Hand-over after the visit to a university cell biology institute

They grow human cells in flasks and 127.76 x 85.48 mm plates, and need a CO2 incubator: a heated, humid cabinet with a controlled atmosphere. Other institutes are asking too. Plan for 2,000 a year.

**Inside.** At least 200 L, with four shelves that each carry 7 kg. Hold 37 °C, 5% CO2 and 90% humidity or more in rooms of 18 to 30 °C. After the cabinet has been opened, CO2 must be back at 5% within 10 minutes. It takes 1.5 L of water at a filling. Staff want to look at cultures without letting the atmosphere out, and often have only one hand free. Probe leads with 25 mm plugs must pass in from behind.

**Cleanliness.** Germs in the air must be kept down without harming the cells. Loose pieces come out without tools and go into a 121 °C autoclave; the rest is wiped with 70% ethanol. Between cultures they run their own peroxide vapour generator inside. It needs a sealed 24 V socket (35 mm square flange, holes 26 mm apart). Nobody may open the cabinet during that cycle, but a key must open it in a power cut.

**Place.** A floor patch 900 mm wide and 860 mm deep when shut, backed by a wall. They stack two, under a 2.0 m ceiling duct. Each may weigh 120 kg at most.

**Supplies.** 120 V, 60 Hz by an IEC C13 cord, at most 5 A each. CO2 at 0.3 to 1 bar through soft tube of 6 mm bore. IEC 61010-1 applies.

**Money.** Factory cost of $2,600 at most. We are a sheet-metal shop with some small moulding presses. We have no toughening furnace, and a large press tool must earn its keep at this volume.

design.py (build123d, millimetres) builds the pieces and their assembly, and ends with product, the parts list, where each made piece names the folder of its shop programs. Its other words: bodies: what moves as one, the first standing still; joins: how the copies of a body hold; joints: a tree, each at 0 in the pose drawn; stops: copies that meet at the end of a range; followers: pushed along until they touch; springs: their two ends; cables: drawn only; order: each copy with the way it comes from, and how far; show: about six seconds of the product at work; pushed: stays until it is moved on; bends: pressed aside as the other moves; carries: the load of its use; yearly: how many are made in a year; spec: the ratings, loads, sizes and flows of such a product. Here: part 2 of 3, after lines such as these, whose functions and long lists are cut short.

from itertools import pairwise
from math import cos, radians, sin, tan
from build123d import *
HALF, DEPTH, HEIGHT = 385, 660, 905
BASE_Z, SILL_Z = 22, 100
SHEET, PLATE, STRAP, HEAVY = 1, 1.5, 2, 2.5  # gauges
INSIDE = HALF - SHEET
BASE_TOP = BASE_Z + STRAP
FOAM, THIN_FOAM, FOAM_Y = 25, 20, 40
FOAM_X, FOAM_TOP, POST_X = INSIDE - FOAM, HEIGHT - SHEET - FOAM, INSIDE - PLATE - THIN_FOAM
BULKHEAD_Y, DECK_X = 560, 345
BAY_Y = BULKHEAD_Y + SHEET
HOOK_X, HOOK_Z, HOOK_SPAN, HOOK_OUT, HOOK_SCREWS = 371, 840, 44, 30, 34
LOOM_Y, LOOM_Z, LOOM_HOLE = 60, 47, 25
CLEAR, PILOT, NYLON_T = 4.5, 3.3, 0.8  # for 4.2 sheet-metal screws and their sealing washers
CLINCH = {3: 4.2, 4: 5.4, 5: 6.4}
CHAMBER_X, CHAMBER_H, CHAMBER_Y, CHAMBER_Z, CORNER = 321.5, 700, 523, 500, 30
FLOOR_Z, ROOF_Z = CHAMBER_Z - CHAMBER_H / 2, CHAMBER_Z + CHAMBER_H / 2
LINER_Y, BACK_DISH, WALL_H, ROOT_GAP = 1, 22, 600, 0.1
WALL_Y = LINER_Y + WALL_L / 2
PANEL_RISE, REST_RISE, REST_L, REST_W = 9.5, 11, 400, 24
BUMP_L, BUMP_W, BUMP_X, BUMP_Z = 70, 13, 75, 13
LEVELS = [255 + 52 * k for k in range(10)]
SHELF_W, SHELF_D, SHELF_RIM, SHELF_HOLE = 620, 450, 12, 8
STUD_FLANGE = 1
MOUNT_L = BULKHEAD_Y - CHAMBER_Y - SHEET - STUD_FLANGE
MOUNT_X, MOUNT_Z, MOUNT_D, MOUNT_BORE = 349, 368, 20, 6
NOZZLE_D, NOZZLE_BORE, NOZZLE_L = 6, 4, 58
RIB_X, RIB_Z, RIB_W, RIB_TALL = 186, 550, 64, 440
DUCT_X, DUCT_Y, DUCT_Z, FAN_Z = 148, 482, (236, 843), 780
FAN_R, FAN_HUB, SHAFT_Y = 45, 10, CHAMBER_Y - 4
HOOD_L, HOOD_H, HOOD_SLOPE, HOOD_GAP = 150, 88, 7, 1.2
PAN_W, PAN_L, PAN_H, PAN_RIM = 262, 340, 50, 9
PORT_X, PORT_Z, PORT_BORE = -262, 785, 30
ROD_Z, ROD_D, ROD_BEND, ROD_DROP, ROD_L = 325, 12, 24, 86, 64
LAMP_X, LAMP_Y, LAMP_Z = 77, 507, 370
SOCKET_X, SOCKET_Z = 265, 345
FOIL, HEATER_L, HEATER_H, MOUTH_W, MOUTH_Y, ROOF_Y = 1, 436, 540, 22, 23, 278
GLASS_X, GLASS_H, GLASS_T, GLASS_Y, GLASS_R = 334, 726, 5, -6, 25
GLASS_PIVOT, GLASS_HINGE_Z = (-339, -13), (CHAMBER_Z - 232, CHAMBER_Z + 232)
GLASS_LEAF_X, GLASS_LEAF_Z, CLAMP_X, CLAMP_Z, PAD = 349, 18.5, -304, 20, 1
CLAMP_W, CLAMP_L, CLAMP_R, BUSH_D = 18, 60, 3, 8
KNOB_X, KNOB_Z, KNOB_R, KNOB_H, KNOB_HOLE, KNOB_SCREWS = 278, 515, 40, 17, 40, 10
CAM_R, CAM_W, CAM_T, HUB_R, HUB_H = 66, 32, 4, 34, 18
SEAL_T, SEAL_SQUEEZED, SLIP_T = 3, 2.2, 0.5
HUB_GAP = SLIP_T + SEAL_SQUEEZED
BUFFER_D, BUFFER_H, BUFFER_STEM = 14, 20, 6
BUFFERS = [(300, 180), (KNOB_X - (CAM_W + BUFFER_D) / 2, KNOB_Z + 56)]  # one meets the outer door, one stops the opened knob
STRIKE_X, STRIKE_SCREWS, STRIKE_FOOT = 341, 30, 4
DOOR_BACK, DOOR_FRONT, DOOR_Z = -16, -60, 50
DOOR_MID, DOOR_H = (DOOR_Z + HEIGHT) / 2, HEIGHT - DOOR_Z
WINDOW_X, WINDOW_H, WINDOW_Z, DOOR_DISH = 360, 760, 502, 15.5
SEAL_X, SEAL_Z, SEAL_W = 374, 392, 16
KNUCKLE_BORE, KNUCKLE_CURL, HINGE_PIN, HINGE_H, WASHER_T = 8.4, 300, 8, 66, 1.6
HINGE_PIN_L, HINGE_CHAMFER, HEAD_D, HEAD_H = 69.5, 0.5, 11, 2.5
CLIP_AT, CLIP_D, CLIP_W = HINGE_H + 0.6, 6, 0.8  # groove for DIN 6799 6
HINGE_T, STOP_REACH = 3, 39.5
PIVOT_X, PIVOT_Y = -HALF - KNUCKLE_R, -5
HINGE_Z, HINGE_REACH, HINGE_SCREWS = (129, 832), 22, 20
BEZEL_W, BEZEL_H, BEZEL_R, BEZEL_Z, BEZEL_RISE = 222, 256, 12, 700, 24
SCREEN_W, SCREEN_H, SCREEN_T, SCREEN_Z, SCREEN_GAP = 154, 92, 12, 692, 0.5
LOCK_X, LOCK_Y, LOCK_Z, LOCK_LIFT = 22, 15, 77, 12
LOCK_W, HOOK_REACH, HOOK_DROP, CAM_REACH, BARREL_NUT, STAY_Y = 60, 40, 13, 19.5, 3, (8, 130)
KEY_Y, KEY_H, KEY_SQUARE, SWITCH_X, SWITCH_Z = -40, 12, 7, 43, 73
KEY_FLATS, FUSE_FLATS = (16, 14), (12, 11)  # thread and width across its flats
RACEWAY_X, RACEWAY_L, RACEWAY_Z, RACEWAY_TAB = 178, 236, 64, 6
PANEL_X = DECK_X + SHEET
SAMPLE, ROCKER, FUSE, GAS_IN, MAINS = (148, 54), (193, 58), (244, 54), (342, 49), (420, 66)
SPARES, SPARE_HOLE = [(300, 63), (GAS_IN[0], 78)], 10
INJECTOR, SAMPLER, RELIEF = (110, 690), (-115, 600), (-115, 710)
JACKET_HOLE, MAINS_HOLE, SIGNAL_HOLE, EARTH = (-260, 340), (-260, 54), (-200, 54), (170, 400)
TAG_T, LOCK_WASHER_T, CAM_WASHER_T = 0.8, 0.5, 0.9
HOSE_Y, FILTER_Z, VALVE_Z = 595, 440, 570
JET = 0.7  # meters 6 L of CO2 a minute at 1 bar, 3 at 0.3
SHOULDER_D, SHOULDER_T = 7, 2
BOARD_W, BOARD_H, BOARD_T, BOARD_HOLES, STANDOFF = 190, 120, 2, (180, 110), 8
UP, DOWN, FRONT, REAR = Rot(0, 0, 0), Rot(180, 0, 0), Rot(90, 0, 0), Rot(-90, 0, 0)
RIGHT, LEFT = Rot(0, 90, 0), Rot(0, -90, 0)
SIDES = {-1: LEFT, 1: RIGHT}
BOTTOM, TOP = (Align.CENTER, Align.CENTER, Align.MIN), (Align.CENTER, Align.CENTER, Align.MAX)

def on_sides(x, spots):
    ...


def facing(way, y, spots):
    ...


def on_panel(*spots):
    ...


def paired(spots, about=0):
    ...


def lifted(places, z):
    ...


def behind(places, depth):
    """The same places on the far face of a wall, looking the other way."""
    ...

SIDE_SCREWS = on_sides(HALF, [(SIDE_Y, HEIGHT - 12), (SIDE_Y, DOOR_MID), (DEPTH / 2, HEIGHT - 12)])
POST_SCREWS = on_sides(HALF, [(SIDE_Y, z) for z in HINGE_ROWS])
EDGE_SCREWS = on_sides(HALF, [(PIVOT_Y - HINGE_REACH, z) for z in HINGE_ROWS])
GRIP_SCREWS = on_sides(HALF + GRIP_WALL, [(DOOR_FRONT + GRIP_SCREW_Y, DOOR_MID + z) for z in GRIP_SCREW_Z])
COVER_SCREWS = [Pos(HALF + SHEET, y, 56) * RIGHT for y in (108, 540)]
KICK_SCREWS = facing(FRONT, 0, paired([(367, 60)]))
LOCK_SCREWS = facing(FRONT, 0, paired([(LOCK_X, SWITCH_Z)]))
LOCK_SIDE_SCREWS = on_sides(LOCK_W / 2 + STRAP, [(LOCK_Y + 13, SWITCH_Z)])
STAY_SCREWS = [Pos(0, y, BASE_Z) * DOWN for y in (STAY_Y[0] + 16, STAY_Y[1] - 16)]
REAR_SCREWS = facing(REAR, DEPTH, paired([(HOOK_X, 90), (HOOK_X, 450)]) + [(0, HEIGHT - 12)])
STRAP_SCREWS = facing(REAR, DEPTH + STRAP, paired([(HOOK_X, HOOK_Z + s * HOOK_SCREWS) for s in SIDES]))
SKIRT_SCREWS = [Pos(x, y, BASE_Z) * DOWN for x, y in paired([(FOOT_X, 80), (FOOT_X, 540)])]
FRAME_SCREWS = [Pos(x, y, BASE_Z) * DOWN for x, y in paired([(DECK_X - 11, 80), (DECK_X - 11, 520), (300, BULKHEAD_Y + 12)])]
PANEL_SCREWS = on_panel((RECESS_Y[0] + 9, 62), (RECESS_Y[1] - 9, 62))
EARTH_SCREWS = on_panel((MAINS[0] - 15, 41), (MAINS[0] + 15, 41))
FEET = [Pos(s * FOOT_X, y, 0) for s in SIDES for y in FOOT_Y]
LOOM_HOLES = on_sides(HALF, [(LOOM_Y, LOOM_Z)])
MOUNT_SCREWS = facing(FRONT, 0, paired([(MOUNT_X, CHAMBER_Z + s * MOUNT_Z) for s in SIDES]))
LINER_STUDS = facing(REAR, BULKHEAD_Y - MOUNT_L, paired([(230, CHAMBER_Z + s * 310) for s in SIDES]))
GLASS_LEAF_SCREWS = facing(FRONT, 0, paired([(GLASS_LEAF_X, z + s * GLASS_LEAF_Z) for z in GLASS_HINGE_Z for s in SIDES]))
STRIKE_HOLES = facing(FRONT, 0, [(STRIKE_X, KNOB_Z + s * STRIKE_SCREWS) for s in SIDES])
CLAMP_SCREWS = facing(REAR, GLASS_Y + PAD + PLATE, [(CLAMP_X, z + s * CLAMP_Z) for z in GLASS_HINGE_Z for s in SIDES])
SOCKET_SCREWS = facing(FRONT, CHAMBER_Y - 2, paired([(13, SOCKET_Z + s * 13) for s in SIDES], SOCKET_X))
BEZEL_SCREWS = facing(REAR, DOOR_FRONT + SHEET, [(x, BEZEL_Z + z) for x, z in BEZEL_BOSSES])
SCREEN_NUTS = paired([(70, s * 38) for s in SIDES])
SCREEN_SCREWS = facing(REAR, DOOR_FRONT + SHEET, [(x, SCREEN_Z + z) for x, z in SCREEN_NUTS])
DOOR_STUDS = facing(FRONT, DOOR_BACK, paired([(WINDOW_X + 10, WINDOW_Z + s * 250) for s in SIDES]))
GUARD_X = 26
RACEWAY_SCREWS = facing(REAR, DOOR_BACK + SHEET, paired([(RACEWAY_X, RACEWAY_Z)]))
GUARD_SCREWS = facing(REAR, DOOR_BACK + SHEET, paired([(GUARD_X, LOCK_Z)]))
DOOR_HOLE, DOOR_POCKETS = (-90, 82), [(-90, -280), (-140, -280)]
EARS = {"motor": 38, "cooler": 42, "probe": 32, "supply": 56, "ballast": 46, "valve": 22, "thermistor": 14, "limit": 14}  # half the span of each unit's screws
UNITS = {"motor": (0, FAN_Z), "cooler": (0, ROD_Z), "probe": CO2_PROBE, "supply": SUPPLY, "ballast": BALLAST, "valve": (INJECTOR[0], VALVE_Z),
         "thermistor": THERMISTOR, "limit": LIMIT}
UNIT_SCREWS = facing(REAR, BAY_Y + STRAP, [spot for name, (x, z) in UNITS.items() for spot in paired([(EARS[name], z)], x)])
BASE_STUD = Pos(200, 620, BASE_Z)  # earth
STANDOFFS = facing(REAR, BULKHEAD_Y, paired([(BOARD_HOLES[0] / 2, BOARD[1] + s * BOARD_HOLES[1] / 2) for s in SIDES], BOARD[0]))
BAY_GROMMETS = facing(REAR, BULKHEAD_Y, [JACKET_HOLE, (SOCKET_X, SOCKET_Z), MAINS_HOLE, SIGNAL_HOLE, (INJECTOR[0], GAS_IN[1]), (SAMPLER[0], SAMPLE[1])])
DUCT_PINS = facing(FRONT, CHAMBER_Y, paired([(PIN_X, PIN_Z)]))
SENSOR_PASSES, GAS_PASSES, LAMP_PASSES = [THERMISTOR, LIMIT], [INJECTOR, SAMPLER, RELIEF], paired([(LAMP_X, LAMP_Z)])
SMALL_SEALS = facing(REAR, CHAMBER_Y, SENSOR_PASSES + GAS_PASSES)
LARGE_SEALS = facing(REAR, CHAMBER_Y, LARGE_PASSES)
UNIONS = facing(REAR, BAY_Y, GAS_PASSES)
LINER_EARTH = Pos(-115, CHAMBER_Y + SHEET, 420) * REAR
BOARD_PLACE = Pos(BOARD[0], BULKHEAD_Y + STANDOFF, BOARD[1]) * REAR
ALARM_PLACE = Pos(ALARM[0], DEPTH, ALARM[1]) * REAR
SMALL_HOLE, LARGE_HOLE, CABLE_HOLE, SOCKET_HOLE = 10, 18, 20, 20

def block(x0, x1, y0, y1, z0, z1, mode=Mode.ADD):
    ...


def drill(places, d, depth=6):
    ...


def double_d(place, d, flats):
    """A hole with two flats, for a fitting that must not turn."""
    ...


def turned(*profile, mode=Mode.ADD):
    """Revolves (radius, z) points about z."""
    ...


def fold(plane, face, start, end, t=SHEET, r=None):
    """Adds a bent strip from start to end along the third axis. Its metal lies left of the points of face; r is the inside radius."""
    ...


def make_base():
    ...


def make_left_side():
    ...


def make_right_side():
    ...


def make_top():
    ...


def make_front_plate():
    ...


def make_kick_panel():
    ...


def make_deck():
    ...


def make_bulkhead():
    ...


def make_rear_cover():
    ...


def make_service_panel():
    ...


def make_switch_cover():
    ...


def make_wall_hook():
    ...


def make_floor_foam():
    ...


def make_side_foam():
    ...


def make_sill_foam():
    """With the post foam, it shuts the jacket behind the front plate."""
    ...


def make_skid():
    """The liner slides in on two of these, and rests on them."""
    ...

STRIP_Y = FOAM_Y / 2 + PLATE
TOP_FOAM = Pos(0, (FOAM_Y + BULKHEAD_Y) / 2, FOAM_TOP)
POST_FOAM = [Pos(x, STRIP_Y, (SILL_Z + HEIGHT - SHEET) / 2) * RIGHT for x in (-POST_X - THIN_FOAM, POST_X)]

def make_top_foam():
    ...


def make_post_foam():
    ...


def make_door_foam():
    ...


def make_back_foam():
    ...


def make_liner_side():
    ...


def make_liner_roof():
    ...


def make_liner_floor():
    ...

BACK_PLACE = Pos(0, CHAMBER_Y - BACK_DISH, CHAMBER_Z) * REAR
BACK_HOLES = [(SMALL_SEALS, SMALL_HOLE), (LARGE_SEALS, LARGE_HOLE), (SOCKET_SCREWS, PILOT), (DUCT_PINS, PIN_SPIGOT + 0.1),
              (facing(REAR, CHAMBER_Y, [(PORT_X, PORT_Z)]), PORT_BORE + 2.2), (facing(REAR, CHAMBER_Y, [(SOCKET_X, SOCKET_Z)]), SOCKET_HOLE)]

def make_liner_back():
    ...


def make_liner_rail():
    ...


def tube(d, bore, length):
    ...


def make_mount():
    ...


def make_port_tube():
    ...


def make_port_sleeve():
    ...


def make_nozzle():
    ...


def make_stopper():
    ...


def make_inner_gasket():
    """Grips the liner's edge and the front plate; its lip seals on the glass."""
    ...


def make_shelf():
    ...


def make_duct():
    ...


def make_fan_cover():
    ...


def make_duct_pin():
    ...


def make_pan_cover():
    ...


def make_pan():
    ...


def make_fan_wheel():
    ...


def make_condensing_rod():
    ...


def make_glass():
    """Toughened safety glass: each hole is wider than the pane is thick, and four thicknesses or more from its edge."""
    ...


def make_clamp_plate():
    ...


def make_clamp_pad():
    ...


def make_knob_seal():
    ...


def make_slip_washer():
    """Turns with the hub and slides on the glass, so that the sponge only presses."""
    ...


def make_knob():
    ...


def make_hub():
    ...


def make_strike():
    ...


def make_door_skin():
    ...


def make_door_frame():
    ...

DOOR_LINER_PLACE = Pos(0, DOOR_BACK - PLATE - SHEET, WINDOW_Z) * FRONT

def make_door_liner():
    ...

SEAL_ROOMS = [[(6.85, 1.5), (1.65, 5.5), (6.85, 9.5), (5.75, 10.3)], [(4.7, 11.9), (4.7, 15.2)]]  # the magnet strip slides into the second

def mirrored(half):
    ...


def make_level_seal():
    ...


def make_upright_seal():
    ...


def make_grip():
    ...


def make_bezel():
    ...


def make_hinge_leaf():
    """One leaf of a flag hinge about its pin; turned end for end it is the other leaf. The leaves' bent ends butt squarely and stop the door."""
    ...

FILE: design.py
def make_hinge_pin():
    with BuildPart() as p:
        r, head, neck, z, c = HINGE_PIN / 2, HEAD_D / 2, CLIP_D / 2, -CLIP_AT, HINGE_CHAMFER
        turned((0, HEAD_H), (head, HEAD_H), (head, 0), (r, 0), (r, z), (neck, z), (neck, z - CLIP_W), (r, z - CLIP_W), (r, c - HINGE_PIN_L), (r - c, -HINGE_PIN_L), (0, -HINGE_PIN_L))
    return p.part


def make_raceway():
    with BuildPart() as p:
        fold(Plane.YZ, [(12, 32), (12, 6), (SHEET, 6), (SHEET, -7)][::-1], -RACEWAY_L / 2, RACEWAY_L / 2)
        x = RACEWAY_L / 2 + 2  # a tab at each end keeps it from turning on its screw
        fold(Plane.XY, [(x, -4), (x, SHEET), (-x, SHEET), (-x, -4)], -RACEWAY_TAB, 0)
        drill([REAR], CLEAR, 2)
    return p.part


def make_lock_guard():
    with BuildPart() as p:
        x = GUARD_X + 7
        fold(Plane.XY, [(-x, 0), (-16, 0), (-16, 10), (16, 10), (16, 0), (x, 0)], -20, 20)
        block(-5, 5, 0, 12, -14, 16, Mode.SUBTRACT)
        drill(facing(REAR, 0, paired([(GUARD_X, 0)])), CLEAR)
    return p.part


def make_key_cam():
    """The lock's hook drops behind its lip; the key turns it aside."""
    with BuildPart() as p:
        fold(Plane.YZ, [(-8, 0), (CAM_REACH, 0), (CAM_REACH, 10.5)], -8, 8, HEAVY)
        Box(KEY_SQUARE + 0.3, KEY_SQUARE + 0.3, 6, mode=Mode.SUBTRACT)
    return p.part


def make_lock_bracket():
    """Carries the pull of the hook from the key barrel into the door frame."""
    with BuildPart() as p:
        x, y, z = GUARD_X + 9, DOOR_BACK - PLATE, DOOR_Z + SHEET + BARREL_NUT
        fold(Plane.YZ, [(KEY_Y - 13, z), (y, z), (y, LOCK_Z + 8)], -x, x, STRAP)
        block(-12, 12, y - 3, y + 1, DOOR_Z + KEY_H - 1.5, LOCK_Z + 9, Mode.SUBTRACT)
        double_d(Pos(0, KEY_Y, z), *KEY_FLATS)
        drill(GUARD_SCREWS, PILOT)
    return p.part


def make_lock_stay():
    """Carries the pull of the hook from the lock into the base."""
    with BuildPart() as p:
        x = LOCK_W / 2 + STRAP
        fold(Plane.XZ, [(-x, LOCK_Z + 6), (-x, BASE_TOP), (x, BASE_TOP), (x, LOCK_Z + 6)], *STAY_Y, STRAP)
        split(bisect_by=Plane((0, STAY_Y[1], BASE_TOP + 16), z_dir=(0, -1, -2)))
        drill(LOCK_SIDE_SCREWS, CLEAR)
        drill(STAY_SCREWS, PILOT)
    return p.part


def make_control_board():
    with BuildPart() as p:
        Box(BOARD_W, BOARD_H, BOARD_T, align=BOTTOM)
        with GridLocations(*BOARD_HOLES, 2, 2):
            Hole(1.6)
    return p.part


# Standard parts
def make_screw(d, length, head, height, point=0.12):
    """Pan or button head with a cross recess; point is the taper at the tip, in diameters."""
    with BuildPart() as p:
        r, tip = d / 2, d * min(point, 0.4)
        with BuildSketch(Plane.XZ):
            with BuildLine():
                Polyline((head / 4, height), (0, height), (0, -length), (r - tip, -length), (r, d * point - length), (r, 0), (head / 2, 0), (head / 2, height / 3))
                RadiusArc((head / 2, height / 3), (head / 4, height), -head / 2.5)
            make_face()
        revolve()
        with Locations(Pos(0, 0, height), Pos(0, 0, height) * Rot(0, 0, 90)):
            Box(head / 2.2, d / 5, height, mode=Mode.SUBTRACT)
    return p.part


def make_sheet_screw(length):
    return make_screw(4.2, length, 8, 3.4, 0.8)


def make_nut(d, flats, height):
    with BuildPart() as p:
        with BuildSketch():
            RegularPolygon(flats / 2, 6, major_radius=False)
            Circle(d / 2, mode=Mode.SUBTRACT)
        extrude(amount=height)
    return p.part


def make_round(*profile):
    with BuildPart() as p:
        turned(*profile)
    return p.part


def make_clinch_nut(d, body):
    return make_round((d / 2, -0.9), (CLINCH[d] / 2, -0.9), (CLINCH[d] / 2, 0), (body / 2, 0), (body / 2, 2), (d / 2, 2))


def make_stud(d, length, flange=0):
    with BuildPart() as p:
        Cylinder(d / 2, length, align=BOTTOM)
        if flange:
            Cylinder(flange / 2, STUD_FLANGE, align=BOTTOM)
    return p.part


def make_e_clip():
    with BuildPart() as p:
        add(tube(12, 6, 0.7))
        block(-2.5, 2.5, 0, 7, 0, 1, Mode.SUBTRACT)
    return p.part


def make_grommet(hole, bore, wall=SHEET, lip=1):
    r = hole / 2
    return make_round((bore / 2, -2), (r + 2, -2), (r + 2, 0), (r, 0), (r, wall), (r + lip, wall), (r, wall + 2), (bore / 2, wall + 2))


def make_shoulder_washer():
    r = SHOULDER_D / 2
    return make_round((2.6, -SHEET), (r, -SHEET), (r, 0), (6, 0), (6, SHOULDER_T), (2.6, SHOULDER_T))


def make_buffer():
    r, stem = BUFFER_D / 2, BUFFER_STEM / 2
    return make_round((0, BUFFER_H), (r - 3, BUFFER_H), (r - 1.5, BUFFER_H - 1.5), (r, 2), (r, 0), (stem, 0), (stem, -GLASS_T), (stem + 0.8, -GLASS_T), (2, -GLASS_T - 3), (0, -GLASS_T - 3))


def flatted(body, d, flats, low, high):
    """A panel fitting with two flats along its thread."""
    with BuildPart() as p:
        add(body)
        for x in (-d, flats / 2):
            block(x, x + d - flats / 2, -d, d, low, high, Mode.SUBTRACT)
    return p.part


def make_blanking_screw():
    with BuildPart() as p:
        with BuildSketch(Plane.XZ):
            with BuildLine():
                Polyline((0, 2.5), (0, -8), (2.5, -8), (2.5, 0), (6.5, 0))
                TangentArc((0, 2.5), (6.5, 0), tangent=(1, 0))
            make_face()
        revolve()
    return p.part


def make_blanking_plug(hole):
    r = hole / 2
    return make_round((0, 2), (r, 1.8), (r + 3, 1), (r + 3, 0), (r, 0), (r, -SHEET), (r + 0.4, -SHEET), (r - 0.5, -6), (r - 1.3, -6), (r - 1.3, 0), (0, 0))


def make_foot():
    with BuildPart() as p:
        turned((0, 4), (18, 4), (18, 9), (15, 12), (5, 13), (5, 49), (4, 50), (0, 50))
        with BuildSketch(Plane.XY.offset(12)):
            RegularPolygon(8.5, 6, major_radius=False)
        extrude(amount=6)
    return p.part


def make_glass_hinge_base():
    """About its pin; the leaf lies on the front plate."""
    with BuildPart() as p:
        y = -GLASS_PIVOT[1]
        block(-18, 4, y - STRAP, y, -30, 30)
        for low in (-30, 20):
            block(-4, 4, 0, y, low, low + 10)
            with Locations((0, 0, low)):
                Cylinder(4, 10, align=BOTTOM)
        Cylinder(2, 60)
        drill(facing(FRONT, y, [(-GLASS_LEAF_X - GLASS_PIVOT[0], s * GLASS_LEAF_Z) for s in SIDES]), CLEAR)
    return p.part


def make_glass_hinge_leaf():
    with BuildPart() as p:
        x = CLAMP_X - GLASS_PIVOT[0]
        Cylinder(4, 39.8)
        block(0, 6, -2, 1, -19.9, 19.9)
        block(6, x + 9, -4, 1, -30, 30)
        Hole(2.05)
        drill(facing(FRONT, 0, [(x, s * CLAMP_Z) for s in SIDES]), 4)
    return p.part


def make_heater(length, width):
    with BuildPart() as p:
        Box(length, width, FOIL, align=BOTTOM)
    return p.part


def make_roof_heater(width):
    """Follows the roof, or the floor, round its corners."""
    with BuildPart() as p:
        x, leg = CHAMBER_X + SHEET, (CHAMBER_H - WALL_H) / 2 - 2
        fold(Plane.XZ, [(-x, -leg), (-x, 0), (x, 0), (x, -leg)], -width / 2, width / 2, FOIL, CORNER + SHEET)
    return p.part


def make_side_heater():
    """Lies in the side's pressed panel, on the lands between the rests and bumps."""
    with BuildPart() as p:
        with BuildSketch():
            Rectangle(HEATER_L, HEATER_H)
            with Locations([(0, z - CHAMBER_Z) for z in LEVELS]):
                with Locations((0, -REST_W / 2)):
                    Rectangle(REST_L + 8, REST_W + 7, mode=Mode.SUBTRACT)
                with Locations(paired([(BUMP_X, BUMP_Z + BUMP_W / 2)])):
                    Rectangle(BUMP_L + 2, BUMP_W + 1, mode=Mode.SUBTRACT)
        extrude(amount=FOIL)
    return p.part


def make_back_heater():
    """Covers the back wall, but for its ribs and fittings."""
    with BuildPart() as p:
        y = CHAMBER_Y + SHEET
        block(-295, 295, y, y + FOIL, FLOOR_Z + 25, ROOF_Z - 25)
        with Locations([(s * RIB_X, y, RIB_Z) for s in SIDES]):
            Box(RIB_W + 10, 4, RIB_TALL + 10, mode=Mode.SUBTRACT)
        for places, d in BACK_HOLES + [(LINER_STUDS, MOUNT_D), ([LINER_EARTH], 24)]:
            drill(places, d + 10)
    return p.part


def eared(name, width, height, depth):
    """A box on a flange with two screw holes."""
    with BuildPart() as p:
        Box(2 * EARS[name] + 12, min(height, 40), STRAP, align=BOTTOM)
        Box(width, height, depth, align=BOTTOM)
        drill(paired([(EARS[name], 0)]), CLEAR)
    return p.part


def nose(r, length):
    """Its tapered end leads it into a grommet."""
    return make_round((0, 0), (r, 0), (r, 2.5 - length), (r - 1.2, -length), (0, -length))


def make_motor():
    with BuildPart() as p:
        add(eared("motor", 40, 40, STRAP))
        Cylinder(28, 44, align=BOTTOM)
        add(nose(6, BAY_Y - SHAFT_Y - 1))  # it carries the shaft's own seal
        Hole(3.05, BAY_Y - SHAFT_Y)
    return p.part


def make_motor_shaft():
    with BuildPart() as p:
        seat = SHAFT_Y - BAY_Y
        tip = seat - FAN_HUB - 2
        turned((0, -seat), (3, -seat), (3, tip + 1), (2.2, tip), (0, tip))
        block(-4, 4, -4, -2.5, tip, seat, Mode.SUBTRACT)
    return p.part


def make_cooler():
    """Cold socket, Peltier module, finned sink and blower."""
    with BuildPart() as p:
        add(eared("cooler", 30, 30, 30))
        block(-30, 30, -30, 30, 30, 70)
        with Locations((0, 0, 45)), GridLocations(6, 0, 9, 1):
            Box(3.5, 60, 20, mode=Mode.SUBTRACT)
        drill([(0, 0, 70)], 52, 3)
        Hole(ROD_D / 2 + 0.05, CHAMBER_Y - 3 + ROD_L - BAY_Y)
        drill([Pos(0, -15, 12) * FRONT], 4, 12)
    return p.part


def make_co2_probe():
    with BuildPart() as p:
        add(eared("probe", 48, 48, 35))
        add(nose(6, 62))
    return p.part


def make_thermistor():
    """A plastic stem crosses the jacket; the 3 mm sheath stands 33 mm in the duct's air."""
    with BuildPart() as p:
        stem = BAY_Y - CHAMBER_Y + 5
        add(eared("thermistor", 12, 12, 14))
        add(nose(3, stem))
        Cylinder(1.5, stem + 33, align=TOP)
    return p.part


def barb(z, way):
    """Profile of a barb for 4 to 6 tube, from its root at z to its tip."""
    return [(3.1, z), (3.1, z + 7 * way), (3.5, z + 7 * way), (2.6, z + 12 * way), (1.5, z + 12 * way)]


def make_bulkhead_barb():
    with BuildPart() as p:
        turned((5, 0), *barb(4, 1), *barb(-10, -1)[::-1], (5, -10))
        add(make_nut(8, 14, 4))
    return p.part


def make_union():
    """Screwed through the bulkhead: a barb in the bay, and a push-in socket that holds the nozzle."""
    with BuildPart() as p:
        turned((5, 0), *barb(4, 1), (1.5, 0), (NOZZLE_D / 2, 0), (NOZZLE_D / 2, -14), (5, -14))
        add(make_nut(8, 14, 4))
    return p.part


def make_filter():
    return make_round((25, -3), (25, 3), *barb(7, 1), *barb(-7, -1)[::-1])


VALVE_STROKE = 4


def make_valve():
    """Ports along y, at the height of the hose; the plunger runs along z in the coil."""
    port = make_round(*barb(14, 1), *barb(-14, -1)[::-1])
    with BuildPart() as p:
        z = HOSE_Y - BAY_Y
        add(eared("valve", 26, 28, z + 36))
        with Locations(Pos(0, 0, z) * FRONT):
            add(port)
            Hole(1.5)
        with Locations(Pos(0, 5, z) * REAR):
            add(tube(3, JET, 2))
        with Locations((0, 0, z - 2)):
            Cylinder(2.5, 22 + VALVE_STROKE, align=BOTTOM, mode=Mode.SUBTRACT)
    return p.part


def hose_route(x, y, z, top):
    return [(PANEL_X - 11, y, z), (x, y, z), (x, HOSE_Y, z), (x, HOSE_Y, top)]


HOSES = {"inlet": hose_route(INJECTOR[0], *GAS_IN, FILTER_Z - 8),
         "link": [(INJECTOR[0], HOSE_Y, FILTER_Z + 8), (INJECTOR[0], HOSE_Y, VALVE_Z - 15)],
         "feed": [(INJECTOR[0], HOSE_Y, VALVE_Z + 15), (INJECTOR[0], HOSE_Y, INJECTOR[1]), (INJECTOR[0], BAY_Y + 5, INJECTOR[1])],
         "sample": hose_route(SAMPLER[0], *SAMPLE, SAMPLER[1]) + [(SAMPLER[0], BAY_Y + 5, SAMPLER[1])]}
HOSE_ENDS = [Plane(end, z_dir=Vector(on) - end).location for route in HOSES.values() for end, on in (route[:2], route[:-3:-1])]


def make_hose(name):
    route = HOSES[name]
    with BuildPart() as p:
        with BuildLine():
            FilletPolyline(route, radius=18) if len(route) > 2 else Line(route)
        with BuildSketch(Plane(route[0], z_dir=Vector(route[1]) - route[0])):
            Circle(4.5)
            Circle(3, mode=Mode.SUBTRACT)
        sweep()
    return p.part


def make_lamp():
    """T5 tube, 135.9 over its G5 caps."""
    with BuildPart() as p:
        Cylinder(7.75, 135.9)
        with Locations(paired([(2.375, 0)])):
            Cylinder(1.15, 149)
    return p.part


def make_lamp_holder():
    """About the lamp's axis, z. The lamp's pins enter by the slot and lock with a quarter turn; the threaded stem runs along y to the rear bay."""
    with BuildPart() as p:
        seat = CHAMBER_Y - 2 - LAMP_Y
        turned((0, -9), (12, -9), (12, 6), (9, 9), (0, 9))
        with Locations(REAR * Pos(0, 0, 6)):
            Cylinder(8.5, seat - 6, align=BOTTOM)
        with Locations(Pos(0, seat, 0) * FRONT):
            add(nose(6, BAY_Y + 9 - LAMP_Y - seat))
        drill([(0, 0, -9)], 7.05, 7)
        block(-1.3, 1.3, -12, 0, -9, -2, Mode.SUBTRACT)
    return p.part


def make_socket():
    with BuildPart() as p:
        Box(35, 35, 2, align=BOTTOM)
        fillet(p.edges().filter_by(Axis.Z), 4)
        turned((0, -10), (9.8, -10), (9.8, 12), (8, 12), (8, 5), (0, 5))
        with GridLocations(26, 26, 2, 2):
            Hole(CLEAR / 2)
    return p.part


def snap_in(length, width, depth):
    """The body of a panel fitting, with a rim before the panel and a catch on each side behind it."""
    with BuildPart() as p:
        Box(length + 4, width + 4, 2, align=BOTTOM)
        with BuildSketch(Plane.YZ):
            Polygon(mirrored([(width / 2, 0), (width / 2, -SHEET), (width / 2 + 0.6, -SHEET), (width / 2, -6), (width / 2, -depth)]), align=None)
        extrude(amount=length / 2, both=True)
    return p.part


# Rocker switch, about the rocker's pivot. In each pole a plunger on a coil spring tips a see-saw blade over its fulcrum
ROCKER_SWING, ROCKER_X, ROCKER_DROP, BLADE_TILT = 16, 12, 4, 13
POLE_Y, POLE_X, POLE_FLOOR = 5.5, 9.5, 18.5
SPADE_X, SPADE_W, SPADE_T, SPADE_END = 7, 6.3, 0.8, 28
FULCRUM, BLADE_L, LUG_W, LUG_H, LUG_NOTCH = 15, 17, 1, 4.5, 2.7
CONTACT = FULCRUM + (SPADE_X + SPADE_T / 2) * tan(radians(BLADE_TILT))
STEM_W, STEM_L, PLUNGER_R, NOSE_R, NOSE_L, SPRING_SEAT = 5, 11.5, 1.5, 0.5, 2, 2
SPRING_WIRE, SPRING_D, SPRING_L, SPRING_FREE, SPRING_RATE = 0.35, 2.8, 5.5, 8, 1.5
POLES = [Pos(0, s * POLE_Y, 0) for s in SIDES]
STEMS = [pole * Rot(0, 180 + ROCKER_SWING / 2, 0) for pole in POLES]


def spade(s):
    with Locations((s * SPADE_X, 0, -CONTACT)):
        Box(SPADE_T, SPADE_W, SPADE_END - CONTACT, align=TOP)


def make_supply_spade():
    """Its inner end is the fixed contact."""
    with BuildPart() as p:
        spade(1)
    return p.part


def make_load_spade():
    """Runs along the pole's floor, and rises as the blade's fulcrum."""
    with BuildPart() as p:
        spade(-1)
        with BuildSketch(Plane.XZ):
            with Locations((0, -POLE_FLOOR)):
                Rectangle(SPADE_X, SPADE_T, align=(Align.MAX, Align.MIN))
            with Locations((0, -FULCRUM)):
                Rectangle(SPADE_T, POLE_FLOOR - FULCRUM, align=(Align.CENTER, Align.MAX))
                Circle(SPADE_T / 2)
        extrude(amount=SPADE_W / 2, both=True)
    return p.part


def make_switch_body():
    spades = [pole * piece for pole in POLES for piece in (make_supply_spade(), make_load_spade())]
    with BuildPart() as p:
        x, y, floor, swing = 13.5, 9.5, -10, radians(ROCKER_SWING)
        add(snap_in(30, 22, 20))
        block(-x, x, -y, y, floor, 2, Mode.SUBTRACT)
        block(POLE_X, x, -y, y, floor, -ROCKER_DROP)  # a ledge stops the rocker at each end
        block(-x, -POLE_X, -y, y, floor, -ROCKER_X * sin(swing) - ROCKER_DROP * cos(swing))
        with Locations(POLES):
            Box(2 * POLE_X, SPADE_W + 0.3, POLE_FLOOR, align=TOP, mode=Mode.SUBTRACT)
        with Locations(FRONT):
            Cylinder(1, 20)
        add(spades, mode=Mode.SUBTRACT)
    return p.part


def make_rocker():
    with BuildPart() as p:
        with BuildSketch(Plane.XZ):
            Polygon((-ROCKER_X, -ROCKER_DROP), (ROCKER_X, -ROCKER_DROP), (ROCKER_X, 3), (0, 4.5), (-11, 8), align=None)
        extrude(amount=9.3, both=True)
        with Locations(STEMS):
            Box(STEM_W, SPADE_W, STEM_L, align=BOTTOM)
            with Locations((0, SPADE_W / 2, STEM_L)):
                Box(LUG_NOTCH, 2, 4, mode=Mode.SUBTRACT)
            with Locations((0, 0, SPRING_SEAT)):
                Cylinder(PLUNGER_R + 0.05, STEM_L, align=BOTTOM, mode=Mode.SUBTRACT)
        drill([FRONT], 2.1, 10)
    return p.part


def make_rocker_plunger():
    """Reaches from its spring to the blade."""
    top, ball = SPRING_SEAT + SPRING_L, (FULCRUM * cos(radians(BLADE_TILT)) - SPADE_T - NOSE_R) / cos(radians(BLADE_TILT + ROCKER_SWING / 2))
    with BuildPart() as p:
        turned((0, top), (PLUNGER_R, top), (PLUNGER_R, ball - NOSE_L), (NOSE_R, ball), (0, ball))
        with Locations((0, 0, ball)):
            Sphere(NOSE_R)
    return p.part


def make_contact_blade():
    """Its groove sits on the fulcrum. Its lug stands in the rocker's notch, which forces it over even if the contact sticks."""
    with BuildPart() as p:
        Box(BLADE_L, SPADE_W, SPADE_T, align=BOTTOM)
        block(-LUG_W / 2, LUG_W / 2, SPADE_W / 2 - SPADE_T, SPADE_W / 2, 0, LUG_H)
        drill([FRONT], SPADE_T)
    return p.part


def make_mains_inlet():
    """IEC 60320 C14: pins 4 x 2, 14 apart, the earth pin 4 off and longer. The cord's right-angle C13 plug stands 30 out, and leads down behind the cover."""
    with BuildPart() as p:
        add(snap_in(19.8, 27.2, 19))
        with BuildSketch(Plane.XY.offset(2)):
            Polygon((8.2, -12.3), (8.2, 12.3), (-3, 12.3), (-8.2, 7), (-8.2, -7), (-3, -12.3), align=None)
        extrude(amount=-18, mode=Mode.SUBTRACT)
        for x, y, tip in ((2, -7, -4), (2, 7, -4), (-2, 0, -1)):
            block(x - 2, x + 2, y - 1, y + 1, -27, tip)
    return p.part


def make_ring_terminal():
    with BuildPart() as p:
        add(tube(8, 4.3, TAG_T))
        block(-2, 2, 3, 13, 0, TAG_T)
    return p.part


def make_cable_tie():
    """Behind a grommet, it keeps a pull on the loom off the terminals."""
    with BuildPart() as p:
        add(tube(12.6, 10, 4.8))
        block(-3.5, 3.5, 5.5, 10, 0, 4.8)
    return p.part


def make_lock():
    with BuildPart() as p:
        block(-LOCK_W / 2, LOCK_W / 2, SHEET - LOCK_Y, 22, -20, 18)
        block(-2.2, 2.2, -LOCK_Y, 9, -18.5, 12, Mode.SUBTRACT)
        with Locations(Pos(0, 0, -HOOK_DROP) * RIGHT):
            Cylinder(1.5, 6)
        drill([Pos(0, -LOCK_Y, -LOCK_Z) * screw for screw in LOCK_SCREWS + LOCK_SIDE_SCREWS], 4, 12)
    return p.part


def make_lock_hook():
    """About its pivot, which lies below the face that catches: a pull on the door draws the hook shut."""
    with BuildPart() as p:
        with BuildSketch(Plane.YZ):
            y, z = -HOOK_REACH, HOOK_DROP
            Polygon((4, -4), (4, z + 4), (y - 6.5, z + 4), (y - 6.5, z - 3), (y - 1.5, z - 11), (y, z - 11), (y, z - 4), (-4, z - 4), (-4, -4), align=None)
            Circle(1.55, mode=Mode.SUBTRACT)
        extrude(amount=2, both=True)
    return p.part


def make_key_plug():
    with BuildPart() as p:
        turned((0, -4), (5, -4), (5, KEY_H), (0, KEY_H))
        with Locations((0, 0, KEY_H)):
            Box(KEY_SQUARE, KEY_SQUARE, HEAVY - 0.3, align=BOTTOM)
            Hole(2, 10)
        block(-0.8, 0.8, -3.5, 3.5, -4, 1, Mode.SUBTRACT)
    return p.part


def make_touchscreen():
    with BuildPart() as p:
        end = BEZEL_Z - SCREEN_Z - BEZEL_H / 2
        Box(SCREEN_W + 10, SCREEN_H + 8, SCREEN_T, align=BOTTOM)
        block(-7.5, 7.5, end + 0.5, 0, 0, 11)  # USB-A socket, 12.5 x 5.1
        block(-6.25, 6.25, end, end + 10, 4, 9.1, Mode.SUBTRACT)
        drill(SCREEN_NUTS, 3, 7)
    return p.part


def make_microplate():
    """SBS plate, 127.76 x 85.48 x 14.35, without its lid."""
    with BuildPart() as p:
        with BuildSketch():
            RectangleRounded(127.76, 85.48, 3.2)
        extrude(amount=2.41)
        with BuildSketch():
            RectangleRounded(123.5, 81.3, 2)
        extrude(amount=14.35)
        with Locations((0, 0, 14.35)), GridLocations(9, 9, 12, 8):  # wells 96
            Hole(3.3, 10.8)
    return p.part


def make_magnet_strip():
    with BuildPart() as p:
        Box(720, 9, 3, align=BOTTOM)
    return p.part


# Where the pieces stand
def copies(name, *numbers):
    """copies("Pin", 4): Pin-1 to Pin-4; copies("Pin", 3, 4): Pin-3 and Pin-4."""
    return [f"{name}-{k}" for k in range(numbers[0] if len(numbers) > 1 else 1, numbers[-1] + 1)]


HALF_TURN = Rot(0, 180, 0)
CENTRE = Pos(0, 0, CHAMBER_Z)
FOAM_MID = (FOAM_Y + BULKHEAD_Y) / 2
WALLS = [Pos(s * CHAMBER_X, WALL_Y, CHAMBER_Z) * Rot(90, -90 * s, 0) for s in SIDES]
RAILS = [CENTRE * turn * Pos(0, PLATE + MOUNT_L, CHAMBER_H / 2 + SHEET) for turn in (UP, HALF_TURN)]
SEALS = [Pos(0, DOOR_BACK, WINDOW_Z) * REAR * Rot(0, 0, 90 * k) * Pos(0, (SEAL_Z, SEAL_X)[k % 2], 0) for k in (0, 2, 1, 3)]
HINGES = [Pos(PIVOT_X, PIVOT_Y, z) for z in HINGE_Z]
GLASS_HINGES = [Pos(*GLASS_PIVOT, z) for z in GLASS_HINGE_Z]
CLAMPS = [(CLAMP_X, z) for z in GLASS_HINGE_Z]
LAMP = Pos(0, LAMP_Y, LAMP_Z)
LAMP_ENDS = [LAMP * way * Pos(0, 0, LAMP_X) for way in SIDES.values()]
KNOB = Pos(KNOB_X, GLASS_Y - GLASS_T, KNOB_Z) * FRONT
HUB = Pos(KNOB_X, GLASS_Y + HUB_GAP, KNOB_Z) * REAR
KNOB_HOLES = [HUB * Pos(s * KNOB_SCREWS, 0, HUB_H) for s in SIDES]
KEY = Pos(0, KEY_Y, DOOR_Z)
DOOR_SWITCH = Pos(SWITCH_X, 0, SWITCH_Z) * FRONT
PLUNGERS = [on_panel(ROCKER)[0] * stem for stem in STEMS]
SPADES = [on_panel(ROCKER)[0] * pole for pole in POLES]
BLADES = [place * Rot(0, -BLADE_TILT, 0) for place in lifted(SPADES, -FULCRUM)]
EARTH_STUD = Pos(EARTH[0], BULKHEAD_Y, EARTH[1]) * REAR
# Earth studs welded inside the painted panels: sides, top, front plate, kick panel and door skin
CASE_STUDS = [*behind(on_sides(HALF, [(635, 55)]), SHEET), Pos(EARTH[0], 620, HEIGHT - SHEET) * DOWN, Pos(-250, PLATE, 132) * REAR * Rot(0, 0, 90),
              Pos(-200, SHEET, 84) * REAR, Pos(-200, DOOR_FRONT + 16, DOOR_Z + SHEET)]
EARTH_POINTS = [DOOR_STUDS[0] * Pos(0, 0, PLATE + SHEET) * Rot(0, 0, 180), EARTH_STUD * Pos(0, 0, SHEET), *behind(EARTH_SCREWS, SHEET),
                LINER_EARTH * Pos(0, 0, STUD_FLANGE), BASE_STUD * Pos(0, 0, STRAP), *lifted(CASE_STUDS, STUD_FLANGE)]
PAN_Y = CHAMBER_Y - PAN_L / 2 - 1

SHELF_Y, SHELF_Z = DUCT_Y - SHELF_D / 2, LEVELS[::3]
PLATE_AT = (0, 140, SHELF_Z[2] + SHEET)
UNIT = {name: Pos(x, BAY_Y, z) * REAR for name, (x, z) in UNITS.items()}
ROOF_TURNS = [CENTRE * turn * Pos(0, 0, CHAMBER_H / 2 + SHEET) for turn in (UP, HALF_TURN)]
# A cut-out on the foil of each heater circuit: back, walls, floor and door
CUTOUTS = [Pos(-260, CHAMBER_Y + SHEET + FOIL, 260) * REAR, WALLS[0] * Pos(160, LEVELS[3] + 14 - CHAMBER_Z, PANEL_RISE - SHEET - FOIL) * DOWN,
           Pos(-190, 450, FLOOR_Z - SHEET - FOIL) * DOWN, DOOR_LINER_PLACE * Pos(*DOOR_POCKETS[0], DOOR_DISH + FOIL)]
DOOR_SENSOR = DOOR_LINER_PLACE * Pos(*DOOR_POCKETS[1], DOOR_DISH + FOIL)

if __name__ == "__main__":
    short, long = make_sheet_screw(9.5), make_sheet_screw(13)
    m3, m4, m5 = make_screw(3, 6, 5.6, 2.4), make_screw(4, 10, 7.6, 2.2), make_screw(5, 10, 9.5, 2.75)
    nut4, clinch4, clinch5 = make_nut(4, 7, 3.2), make_clinch_nut(4, 7.9), make_clinch_nut(5, 8.7)

    def many(piece, places):
        return [place * piece for place in places]

    assembly = Compound(children=[
        make_base(),  # Base-1
        *many(make_nut(10, 17, 8), lifted(FEET, BASE_TOP)),  # Weld nut
        *many(make_foot(), FEET),  # Foot
        *many(make_round((0, 0), (16, 0), (17.5, 1.5), (17.5, 4), (0, 4)), FEET),  # Foot sole
        make_deck(),  # Deck-1
        make_bulkhead(),  # Bulkhead-1
        make_front_plate(),  # Front plate-1
        make_kick_panel(),  # Kick panel-1
        make_left_side(),  # Left side-1
        make_right_side(),  # Right side-1
        make_top(),  # Top-1
        make_rear_cover(),  # Rear cover-1
        make_service_panel(),  # Service panel-1
        make_switch_cover(),  # Switch cover-1
        *many(make_wall_hook(), [Pos(s * HOOK_X, DEPTH, HOOK_Z) for s in SIDES]),  # Wall hook
        Pos(0, FOAM_MID, SILL_Z) * make_floor_foam(),  # Floor foam-1
        TOP_FOAM * make_top_foam(),  # Top foam-1
        *many(make_sill_foam(), [Pos(0, STRIP_Y, z) for z in (SILL_Z + PLATE, HEIGHT - SHEET - PLATE - THIN_FOAM)]),  # Sill foam
        *many(make_post_foam(), POST_FOAM),  # Post foam
        *many(make_skid(), [Pos(s * 284, FOAM_MID, SILL_Z + FOAM) * Rot(0, 0, 90) for s in SIDES]),  # Skid
        *many(make_side_foam(), [Pos(s * INSIDE, FOAM_MID, (SILL_Z + FOAM_TOP) / 2) * SIDES[-s] for s in SIDES]),  # Side foam
        make_back_foam(),  # Back foam-1
        *many(short, SIDE_SCREWS + KICK_SCREWS + COVER_SCREWS),  # White screw
        *many(m4, LOCK_SCREWS),  # Lock screw
        *many(short, FRAME_SCREWS + SKIRT_SCREWS + PANEL_SCREWS + REAR_SCREWS + UNIT_SCREWS + STRAP_SCREWS + STAY_SCREWS),  # Sheet screw
        *many(clinch5, behind(POST_SCREWS + EDGE_SCREWS, SHEET + PLATE)),  # Clinch nut M5
        *many(clinch5, behind(MOUNT_SCREWS, MOUNT_L + 2 * PLATE)),  # Rail nut
        *many(clinch4, behind(GLASS_LEAF_SCREWS + STRIKE_HOLES, PLATE)),  # Clinch nut M4
        *many(make_blanking_screw(), POST_SCREWS[4:] + EDGE_SCREWS[4:]),  # Blanking screw
        LOOM_HOLES[1] * make_blanking_plug(LOOM_HOLE),  # Blanking plug-1
        *many(make_blanking_plug(SPARE_HOLE), on_panel(*SPARES)),  # Spare plug
        LOOM_HOLES[0] * Pos(0, 0, -SHEET) * make_grommet(LOOM_HOLE, 11),  # Loom grommet-1
        *many(make_cable_tie(), behind(LOOM_HOLES[:1], SHEET + 2) + facing(FRONT, DOOR_BACK - PLATE - 2, [DOOR_HOLE])),  # Cable tie
        *many(make_grommet(CABLE_HOLE, 13), BAY_GROMMETS),  # Cable grommet
        Pos(0, WALL_Y, FLOOR_Z) * make_liner_floor(),  # Liner floor-1
        Pos(0, WALL_Y, ROOF_Z) * HALF_TURN * make_liner_roof(),  # Liner roof-1
        *many(make_liner_side(), WALLS),  # Liner side
        BACK_PLACE * make_liner_back(),  # Liner back-1
        *many(make_liner_rail(), RAILS),  # Liner rail
        *many(make_stud(5, 45, 13), lifted(LINER_STUDS, -STUD_FLANGE)),  # Weld stud
        *many(make_mount(), behind(MOUNT_SCREWS, PLATE) + LINER_STUDS),  # Mount
        *many(make_screw(5, 45, 9.5, 2.75), MOUNT_SCREWS),  # Mount screw
        *many(make_shoulder_washer(), lifted(LINER_STUDS, MOUNT_L + SHEET)),  # Shoulder washer
        *many(make_nut(5, 8, 4.7), lifted(LINER_STUDS, MOUNT_L + SHEET + SHOULDER_T)),  # Mount nut
        Pos(PORT_X, CHAMBER_Y, PORT_Z) * REAR * make_port_tube(),  # Port tube-1
        Pos(PORT_X, BAY_Y, PORT_Z) * REAR * make_port_sleeve(),  # Port sleeve-1
        *many(make_stopper(), [Pos(PORT_X, CHAMBER_Y, PORT_Z) * FRONT, Pos(PORT_X, DEPTH, PORT_Z) * REAR]),  # Stopper
        CENTRE * FRONT * make_inner_gasket(),  # Inner gasket-1
        *many(make_grommet(SMALL_HOLE, 5.2, lip=2), SMALL_SEALS),  # Small seal
        *many(make_grommet(LARGE_HOLE, 10.4, lip=2), LARGE_SEALS),  # Large seal
        *many(make_duct_pin(), DUCT_PINS),  # Duct pin
        Pos(0, DUCT_Y, 0) * make_duct(),  # Duct-1
        Pos(0, DUCT_Y, DUCT_Z[1]) * make_fan_cover(),  # Fan cover-1
        Pos(0, DUCT_Y, FLOOR_Z + HOOD_H) * Rot(HOOD_SLOPE, 0, 0) * Pos(0, -HOOD_GAP, 0) * make_pan_cover(),  # Pan cover-1
        Pos(0, PAN_Y, FLOOR_Z + PAN_H - SHEET) * DOWN * make_pan(),  # Pan-1
        *many(make_shelf(), [Pos(0, SHELF_Y, z) for z in SHELF_Z]),  # Shelf
        Pos(PLATE_AT) * make_microplate(),  # Microplate-1
        Pos(0, SHAFT_Y, FAN_Z) * FRONT * make_fan_wheel(),  # Fan wheel-1
        Pos(0, SHAFT_Y - 4, FAN_Z) * FRONT * tube(12.2, 11, 5),  # Hub clip-1
        Pos(0, CHAMBER_Y - 3, ROD_Z) * make_condensing_rod(),  # Condensing rod-1
        LAMP * RIGHT * make_lamp(),  # UV lamp-1
        *many(make_lamp_holder(), LAMP_ENDS),  # Lamp holder
        *many(make_round((7, -23), (10.2, -23), (12, -9), (7, -9)), LAMP_ENDS),  # Lamp sleeve
        Pos(SOCKET_X, CHAMBER_Y, SOCKET_Z) * FRONT * make_socket(),  # Generator socket-1
        *many(make_side_heater(), lifted(WALLS, PANEL_RISE - SHEET - FOIL)),  # Side heater
        ROOF_TURNS[0] * Pos(0, ROOF_Y, 0) * make_roof_heater(HEATER_L),  # Roof heater-1
        *many(make_roof_heater(MOUTH_W), [turn * Pos(0, MOUTH_Y, 0) for turn in ROOF_TURNS]),  # Mouth heater
        make_back_heater(),  # Back heater-1
        Pos(0, FOAM_MID, FLOOR_Z - SHEET) * DOWN * make_heater(540, 396),  # Floor heater-1
        *many(make_stud(16, 8), CUTOUTS),  # Cut-out
        DOOR_SENSOR * make_stud(10, 4),  # Door sensor-1
        UNIT["motor"] * make_motor(),  # Fan motor-1
        UNIT["motor"] * make_motor_shaft(),  # Motor shaft-1
        UNIT["cooler"] * make_cooler(),  # Cooler-1
        Pos(0, BAY_Y + 12, ROD_Z + ROD_D / 2 + 10) * make_round((0, -10), (1.5, -10), (2, -9.5), (2, 0), (1, 0), (1, -2), (0, -2)),  # Set screw-1
        UNIT["probe"] * make_co2_probe(),  # CO2 probe-1
        UNIT["supply"] * eared("supply", 97, 129, 30),  # Power supply-1
        UNIT["ballast"] * eared("ballast", 78, 40, 22),  # Ballast-1
        UNIT["valve"] * make_valve(),  # Gas valve-1
        UNIT["valve"] * Pos(0, 0, HOSE_Y - BAY_Y - 2) * make_stud(4.96, 22),  # Valve plunger-1
        *many(make_thermistor(), [UNIT["thermistor"], UNIT["limit"]]),  # Thermistor
        *many(make_union(), UNIONS),  # Union
        *many(make_nozzle(), behind(UNIONS, 0)),  # Nozzle
        UNIONS[2] * make_round((2.9, 5), (5, 5), (5, 17), (1, 28), (0, 28), (0, 26), (2.9, 17)),  # Relief valve-1
        Pos(INJECTOR[0], HOSE_Y, FILTER_Z) * make_filter(),  # Gas filter-1
        make_hose("inlet"),  # Inlet hose-1
        make_hose("link"),  # Link hose-1
        make_hose("feed"),  # Feed hose-1
        make_hose("sample"),  # Sample hose-1
        *many(tube(10.2, 8.9, 5), lifted(HOSE_ENDS, 1)),  # Hose clip
        *many(make_bulkhead_barb(), on_panel(GAS_IN, SAMPLE)),  # Bulkhead barb
        *many(make_nut(10, 14, 4), behind(on_panel(GAS_IN, SAMPLE) + UNIONS, SHEET)),  # Barb nut
        on_panel(SAMPLE)[0] * make_round((2.9, 5), (6, 5), (5.5, 22), (0, 22), (0, 19), (2.9, 19)),  # Sample cap-1
        on_panel(ROCKER)[0] * make_switch_body(),  # Power switch-1
        on_panel(ROCKER)[0] * make_rocker(),  # Rocker-1
        *many(tube(SPRING_D, SPRING_D - 2 * SPRING_WIRE, SPRING_L), lifted(PLUNGERS, SPRING_SEAT)),  # Rocker spring
        *many(make_rocker_plunger(), PLUNGERS),  # Rocker plunger
        *many(make_contact_blade(), BLADES),  # Contact blade
        *many(make_supply_spade(), SPADES),  # Supply spade
        *many(make_load_spade(), SPADES),  # Load spade
        on_panel(FUSE)[0] * flatted(make_round((0, -32), (5, -32), (5, -10), (6, -10), (6, 0), (9, 0), (9, 4), (7.5, 4), (7, 14), (0, 14)), *FUSE_FLATS, -10, 0),  # Fuse holder-1
        *many(make_nut(12, 15, 3), behind(on_panel(FUSE), SHEET) + facing(REAR, BAY_Y, LAMP_PASSES)),  # Panel nut
        ALARM_PLACE * snap_in(24, 14, 16),  # Alarm terminal-1
        on_panel(MAINS)[0] * make_mains_inlet(),  # Mains inlet-1
        *many(tube(4.2, 3, STANDOFF), STANDOFFS),  # Standoff
        BOARD_PLACE * make_control_board(),  # Control board-1
        *many(m3, lifted(STANDOFFS, STANDOFF + BOARD_T) + SCREEN_SCREWS),  # Screw M3
        *many(make_stud(4, 10), DOOR_STUDS + [EARTH_STUD, BASE_STUD]),  # Stud
        *many(make_stud(4, 10, 13), [LINER_EARTH] + CASE_STUDS),  # Earth stud
        *many(make_ring_terminal(), EARTH_POINTS),  # Earth tag
        *many(tube(8, 4.3, LOCK_WASHER_T), lifted(EARTH_POINTS, TAG_T)),  # Lock washer
        *many(nut4, lifted(DOOR_STUDS[1:], PLATE + SHEET) + lifted(EARTH_POINTS, TAG_T + LOCK_WASHER_T)),  # Nut M4
        *many(m4, lifted(GLASS_LEAF_SCREWS[:4], STRAP) + GLASS_LEAF_SCREWS[4:] + lifted(STRIKE_HOLES, STRIKE_FOOT) + EARTH_SCREWS + lifted([KEY], KEY_H + HEAVY + CAM_WASHER_T) + LOCK_SIDE_SCREWS),  # Screw M4
        make_lock_stay(),  # Lock stay-1
        Pos(0, LOCK_Y, LOCK_Z) * make_lock(),  # Electric lock-1
        Pos(0, LOCK_Y, LOCK_Z - HOOK_DROP) * Rot(-LOCK_LIFT, 0, 0) * make_lock_hook(),  # Lock hook-1
        DOOR_SWITCH * make_round((0, -26), (6.9, -26), (6.9, -6), (7.4, -SHEET), (6.9, -SHEET), (6.9, 0), (10, 0), (9, 3), (4.1, 3), (4.1, -12), (0, -12)),  # Door switch-1
        DOOR_SWITCH * make_round((0, -10), (4, -10), (4, -DOOR_BACK - 1), (3, -DOOR_BACK), (0, -DOOR_BACK)),  # Switch plunger-1
        Pos(STRIKE_X, 0, KNOB_Z) * FRONT * make_strike(),  # Strike-1
        *many(make_glass_hinge_base(), GLASS_HINGES),  # Glass hinge base
        *many(make_glass_hinge_leaf(), GLASS_HINGES),  # Glass hinge leaf
        Pos(0, GLASS_Y, CHAMBER_Z) * FRONT * make_glass(),  # Glass-1
        *many(make_clamp_pad(), facing(FRONT, GLASS_Y - GLASS_T, CLAMPS) + facing(REAR, GLASS_Y, CLAMPS)),  # Clamp pad
        *many(tube(BUSH_D, 4.2, GLASS_T), behind(CLAMP_SCREWS, PLATE + PAD)),  # Glass bush
        *many(make_buffer(), facing(FRONT, GLASS_Y - GLASS_T, BUFFERS)),  # Buffer
        *many(make_clamp_plate(), facing(REAR, GLASS_Y + PAD, CLAMPS)),  # Clamp plate
        *many(tube(9, 4.3, NYLON_T), CLAMP_SCREWS + KNOB_HOLES + SOCKET_SCREWS),  # Sealing washer
        *many(make_screw(4, 14, 7.6, 2.2), lifted(CLAMP_SCREWS, NYLON_T)),  # Clamp screw
        KNOB * make_knob(),  # Knob-1
        HUB * make_hub(),  # Hub-1
        HUB * Pos(0, 0, -SEAL_SQUEEZED) * make_knob_seal(),  # Knob seal-1
        HUB * Pos(0, 0, -HUB_GAP) * make_slip_washer(),  # Slip washer-1
        *many(make_sheet_screw(38), lifted(KNOB_HOLES, NYLON_T)),  # Knob screw
        *many(make_hinge_leaf(), HINGES + [hinge * DOWN for hinge in HINGES]),  # Hinge leaf
        *many(tube(16, 8.4, WASHER_T), lifted(HINGES, -WASHER_T / 2)),  # Hinge washer
        *many(make_hinge_pin(), lifted(HINGES, HINGE_H / 2)),  # Hinge pin
        *many(make_e_clip(), lifted(HINGES, HINGE_H / 2 - CLIP_AT - CLIP_W)),  # E-clip
        *many(m5, lifted(POST_SCREWS[:4] + EDGE_SCREWS[:4], HINGE_T)),  # Hinge screw
        make_door_skin(),  # Door skin-1
        make_door_frame(),  # Door frame-1
        DOOR_LINER_PLACE * make_door_liner(),  # Door liner-1
        DOOR_LINER_PLACE * Pos(0, 0, DOOR_DISH) * make_heater(660, 700),  # Door heater-1
        DOOR_LINER_PLACE * Pos(0, 0, DOOR_DISH + FOIL) * make_door_foam(),  # Door foam-1
        *many(make_level_seal(), SEALS[:2]),  # Level seal
        *many(make_upright_seal(), SEALS[2:]),  # Upright seal
        *many(make_magnet_strip(), lifted(SEALS, SEAL_ROOMS[1][1][1] - 3)),  # Magnet strip
        *many(make_grip(), [Pos(0, DOOR_FRONT, DOOR_MID) * turn * Pos(HALF, 0, 0) for turn in (HALF_TURN, UP)]),  # Grip
        Pos(0, DOOR_FRONT, BEZEL_Z) * FRONT * make_bezel(),  # Bezel-1
        Pos(0, DOOR_FRONT, SCREEN_Z) * FRONT * make_touchscreen(),  # Touchscreen-1
        *many(make_raceway(), [Pos(s * RACEWAY_X, DOOR_BACK, RACEWAY_Z) for s in SIDES]),  # Raceway
        Pos(0, DOOR_BACK, LOCK_Z) * make_lock_guard(),  # Lock guard-1
        Pos(DOOR_HOLE[0], DOOR_BACK - PLATE, DOOR_HOLE[1]) * REAR * make_grommet(CABLE_HOLE, 11, PLATE),  # Door grommet-1
        KEY * flatted(make_round((5.05, -4), (9, -4), (10, -2), (10, 0), (8, 0), (8, 11.9), (5.05, 11.9)), *KEY_FLATS, 0, KEY_H),  # Key barrel-1
        KEY * make_key_plug(),  # Key plug-1
        KEY * Pos(0, 0, KEY_H) * make_key_cam(),  # Key cam-1
        KEY * Pos(0, 0, KEY_H + HEAVY) * tube(10.2, 4.1, CAM_WASHER_T),  # Cam washer-1
        make_lock_bracket(),  # Lock bracket-1
        *many(make_nut(16, 19, BARREL_NUT), [KEY * Pos(0, 0, z) for z in (SHEET, SHEET + BARREL_NUT + STRAP)]),  # Barrel nut
        *many(long, GRIP_SCREWS + BEZEL_SCREWS),  # Long screw
        *many(short, RACEWAY_SCREWS + GUARD_SCREWS + lifted(SOCKET_SCREWS, NYLON_T)),  # Stainless screw
    ])


def spot(place, *point):
    return tuple((place * Pos(*point)).position)
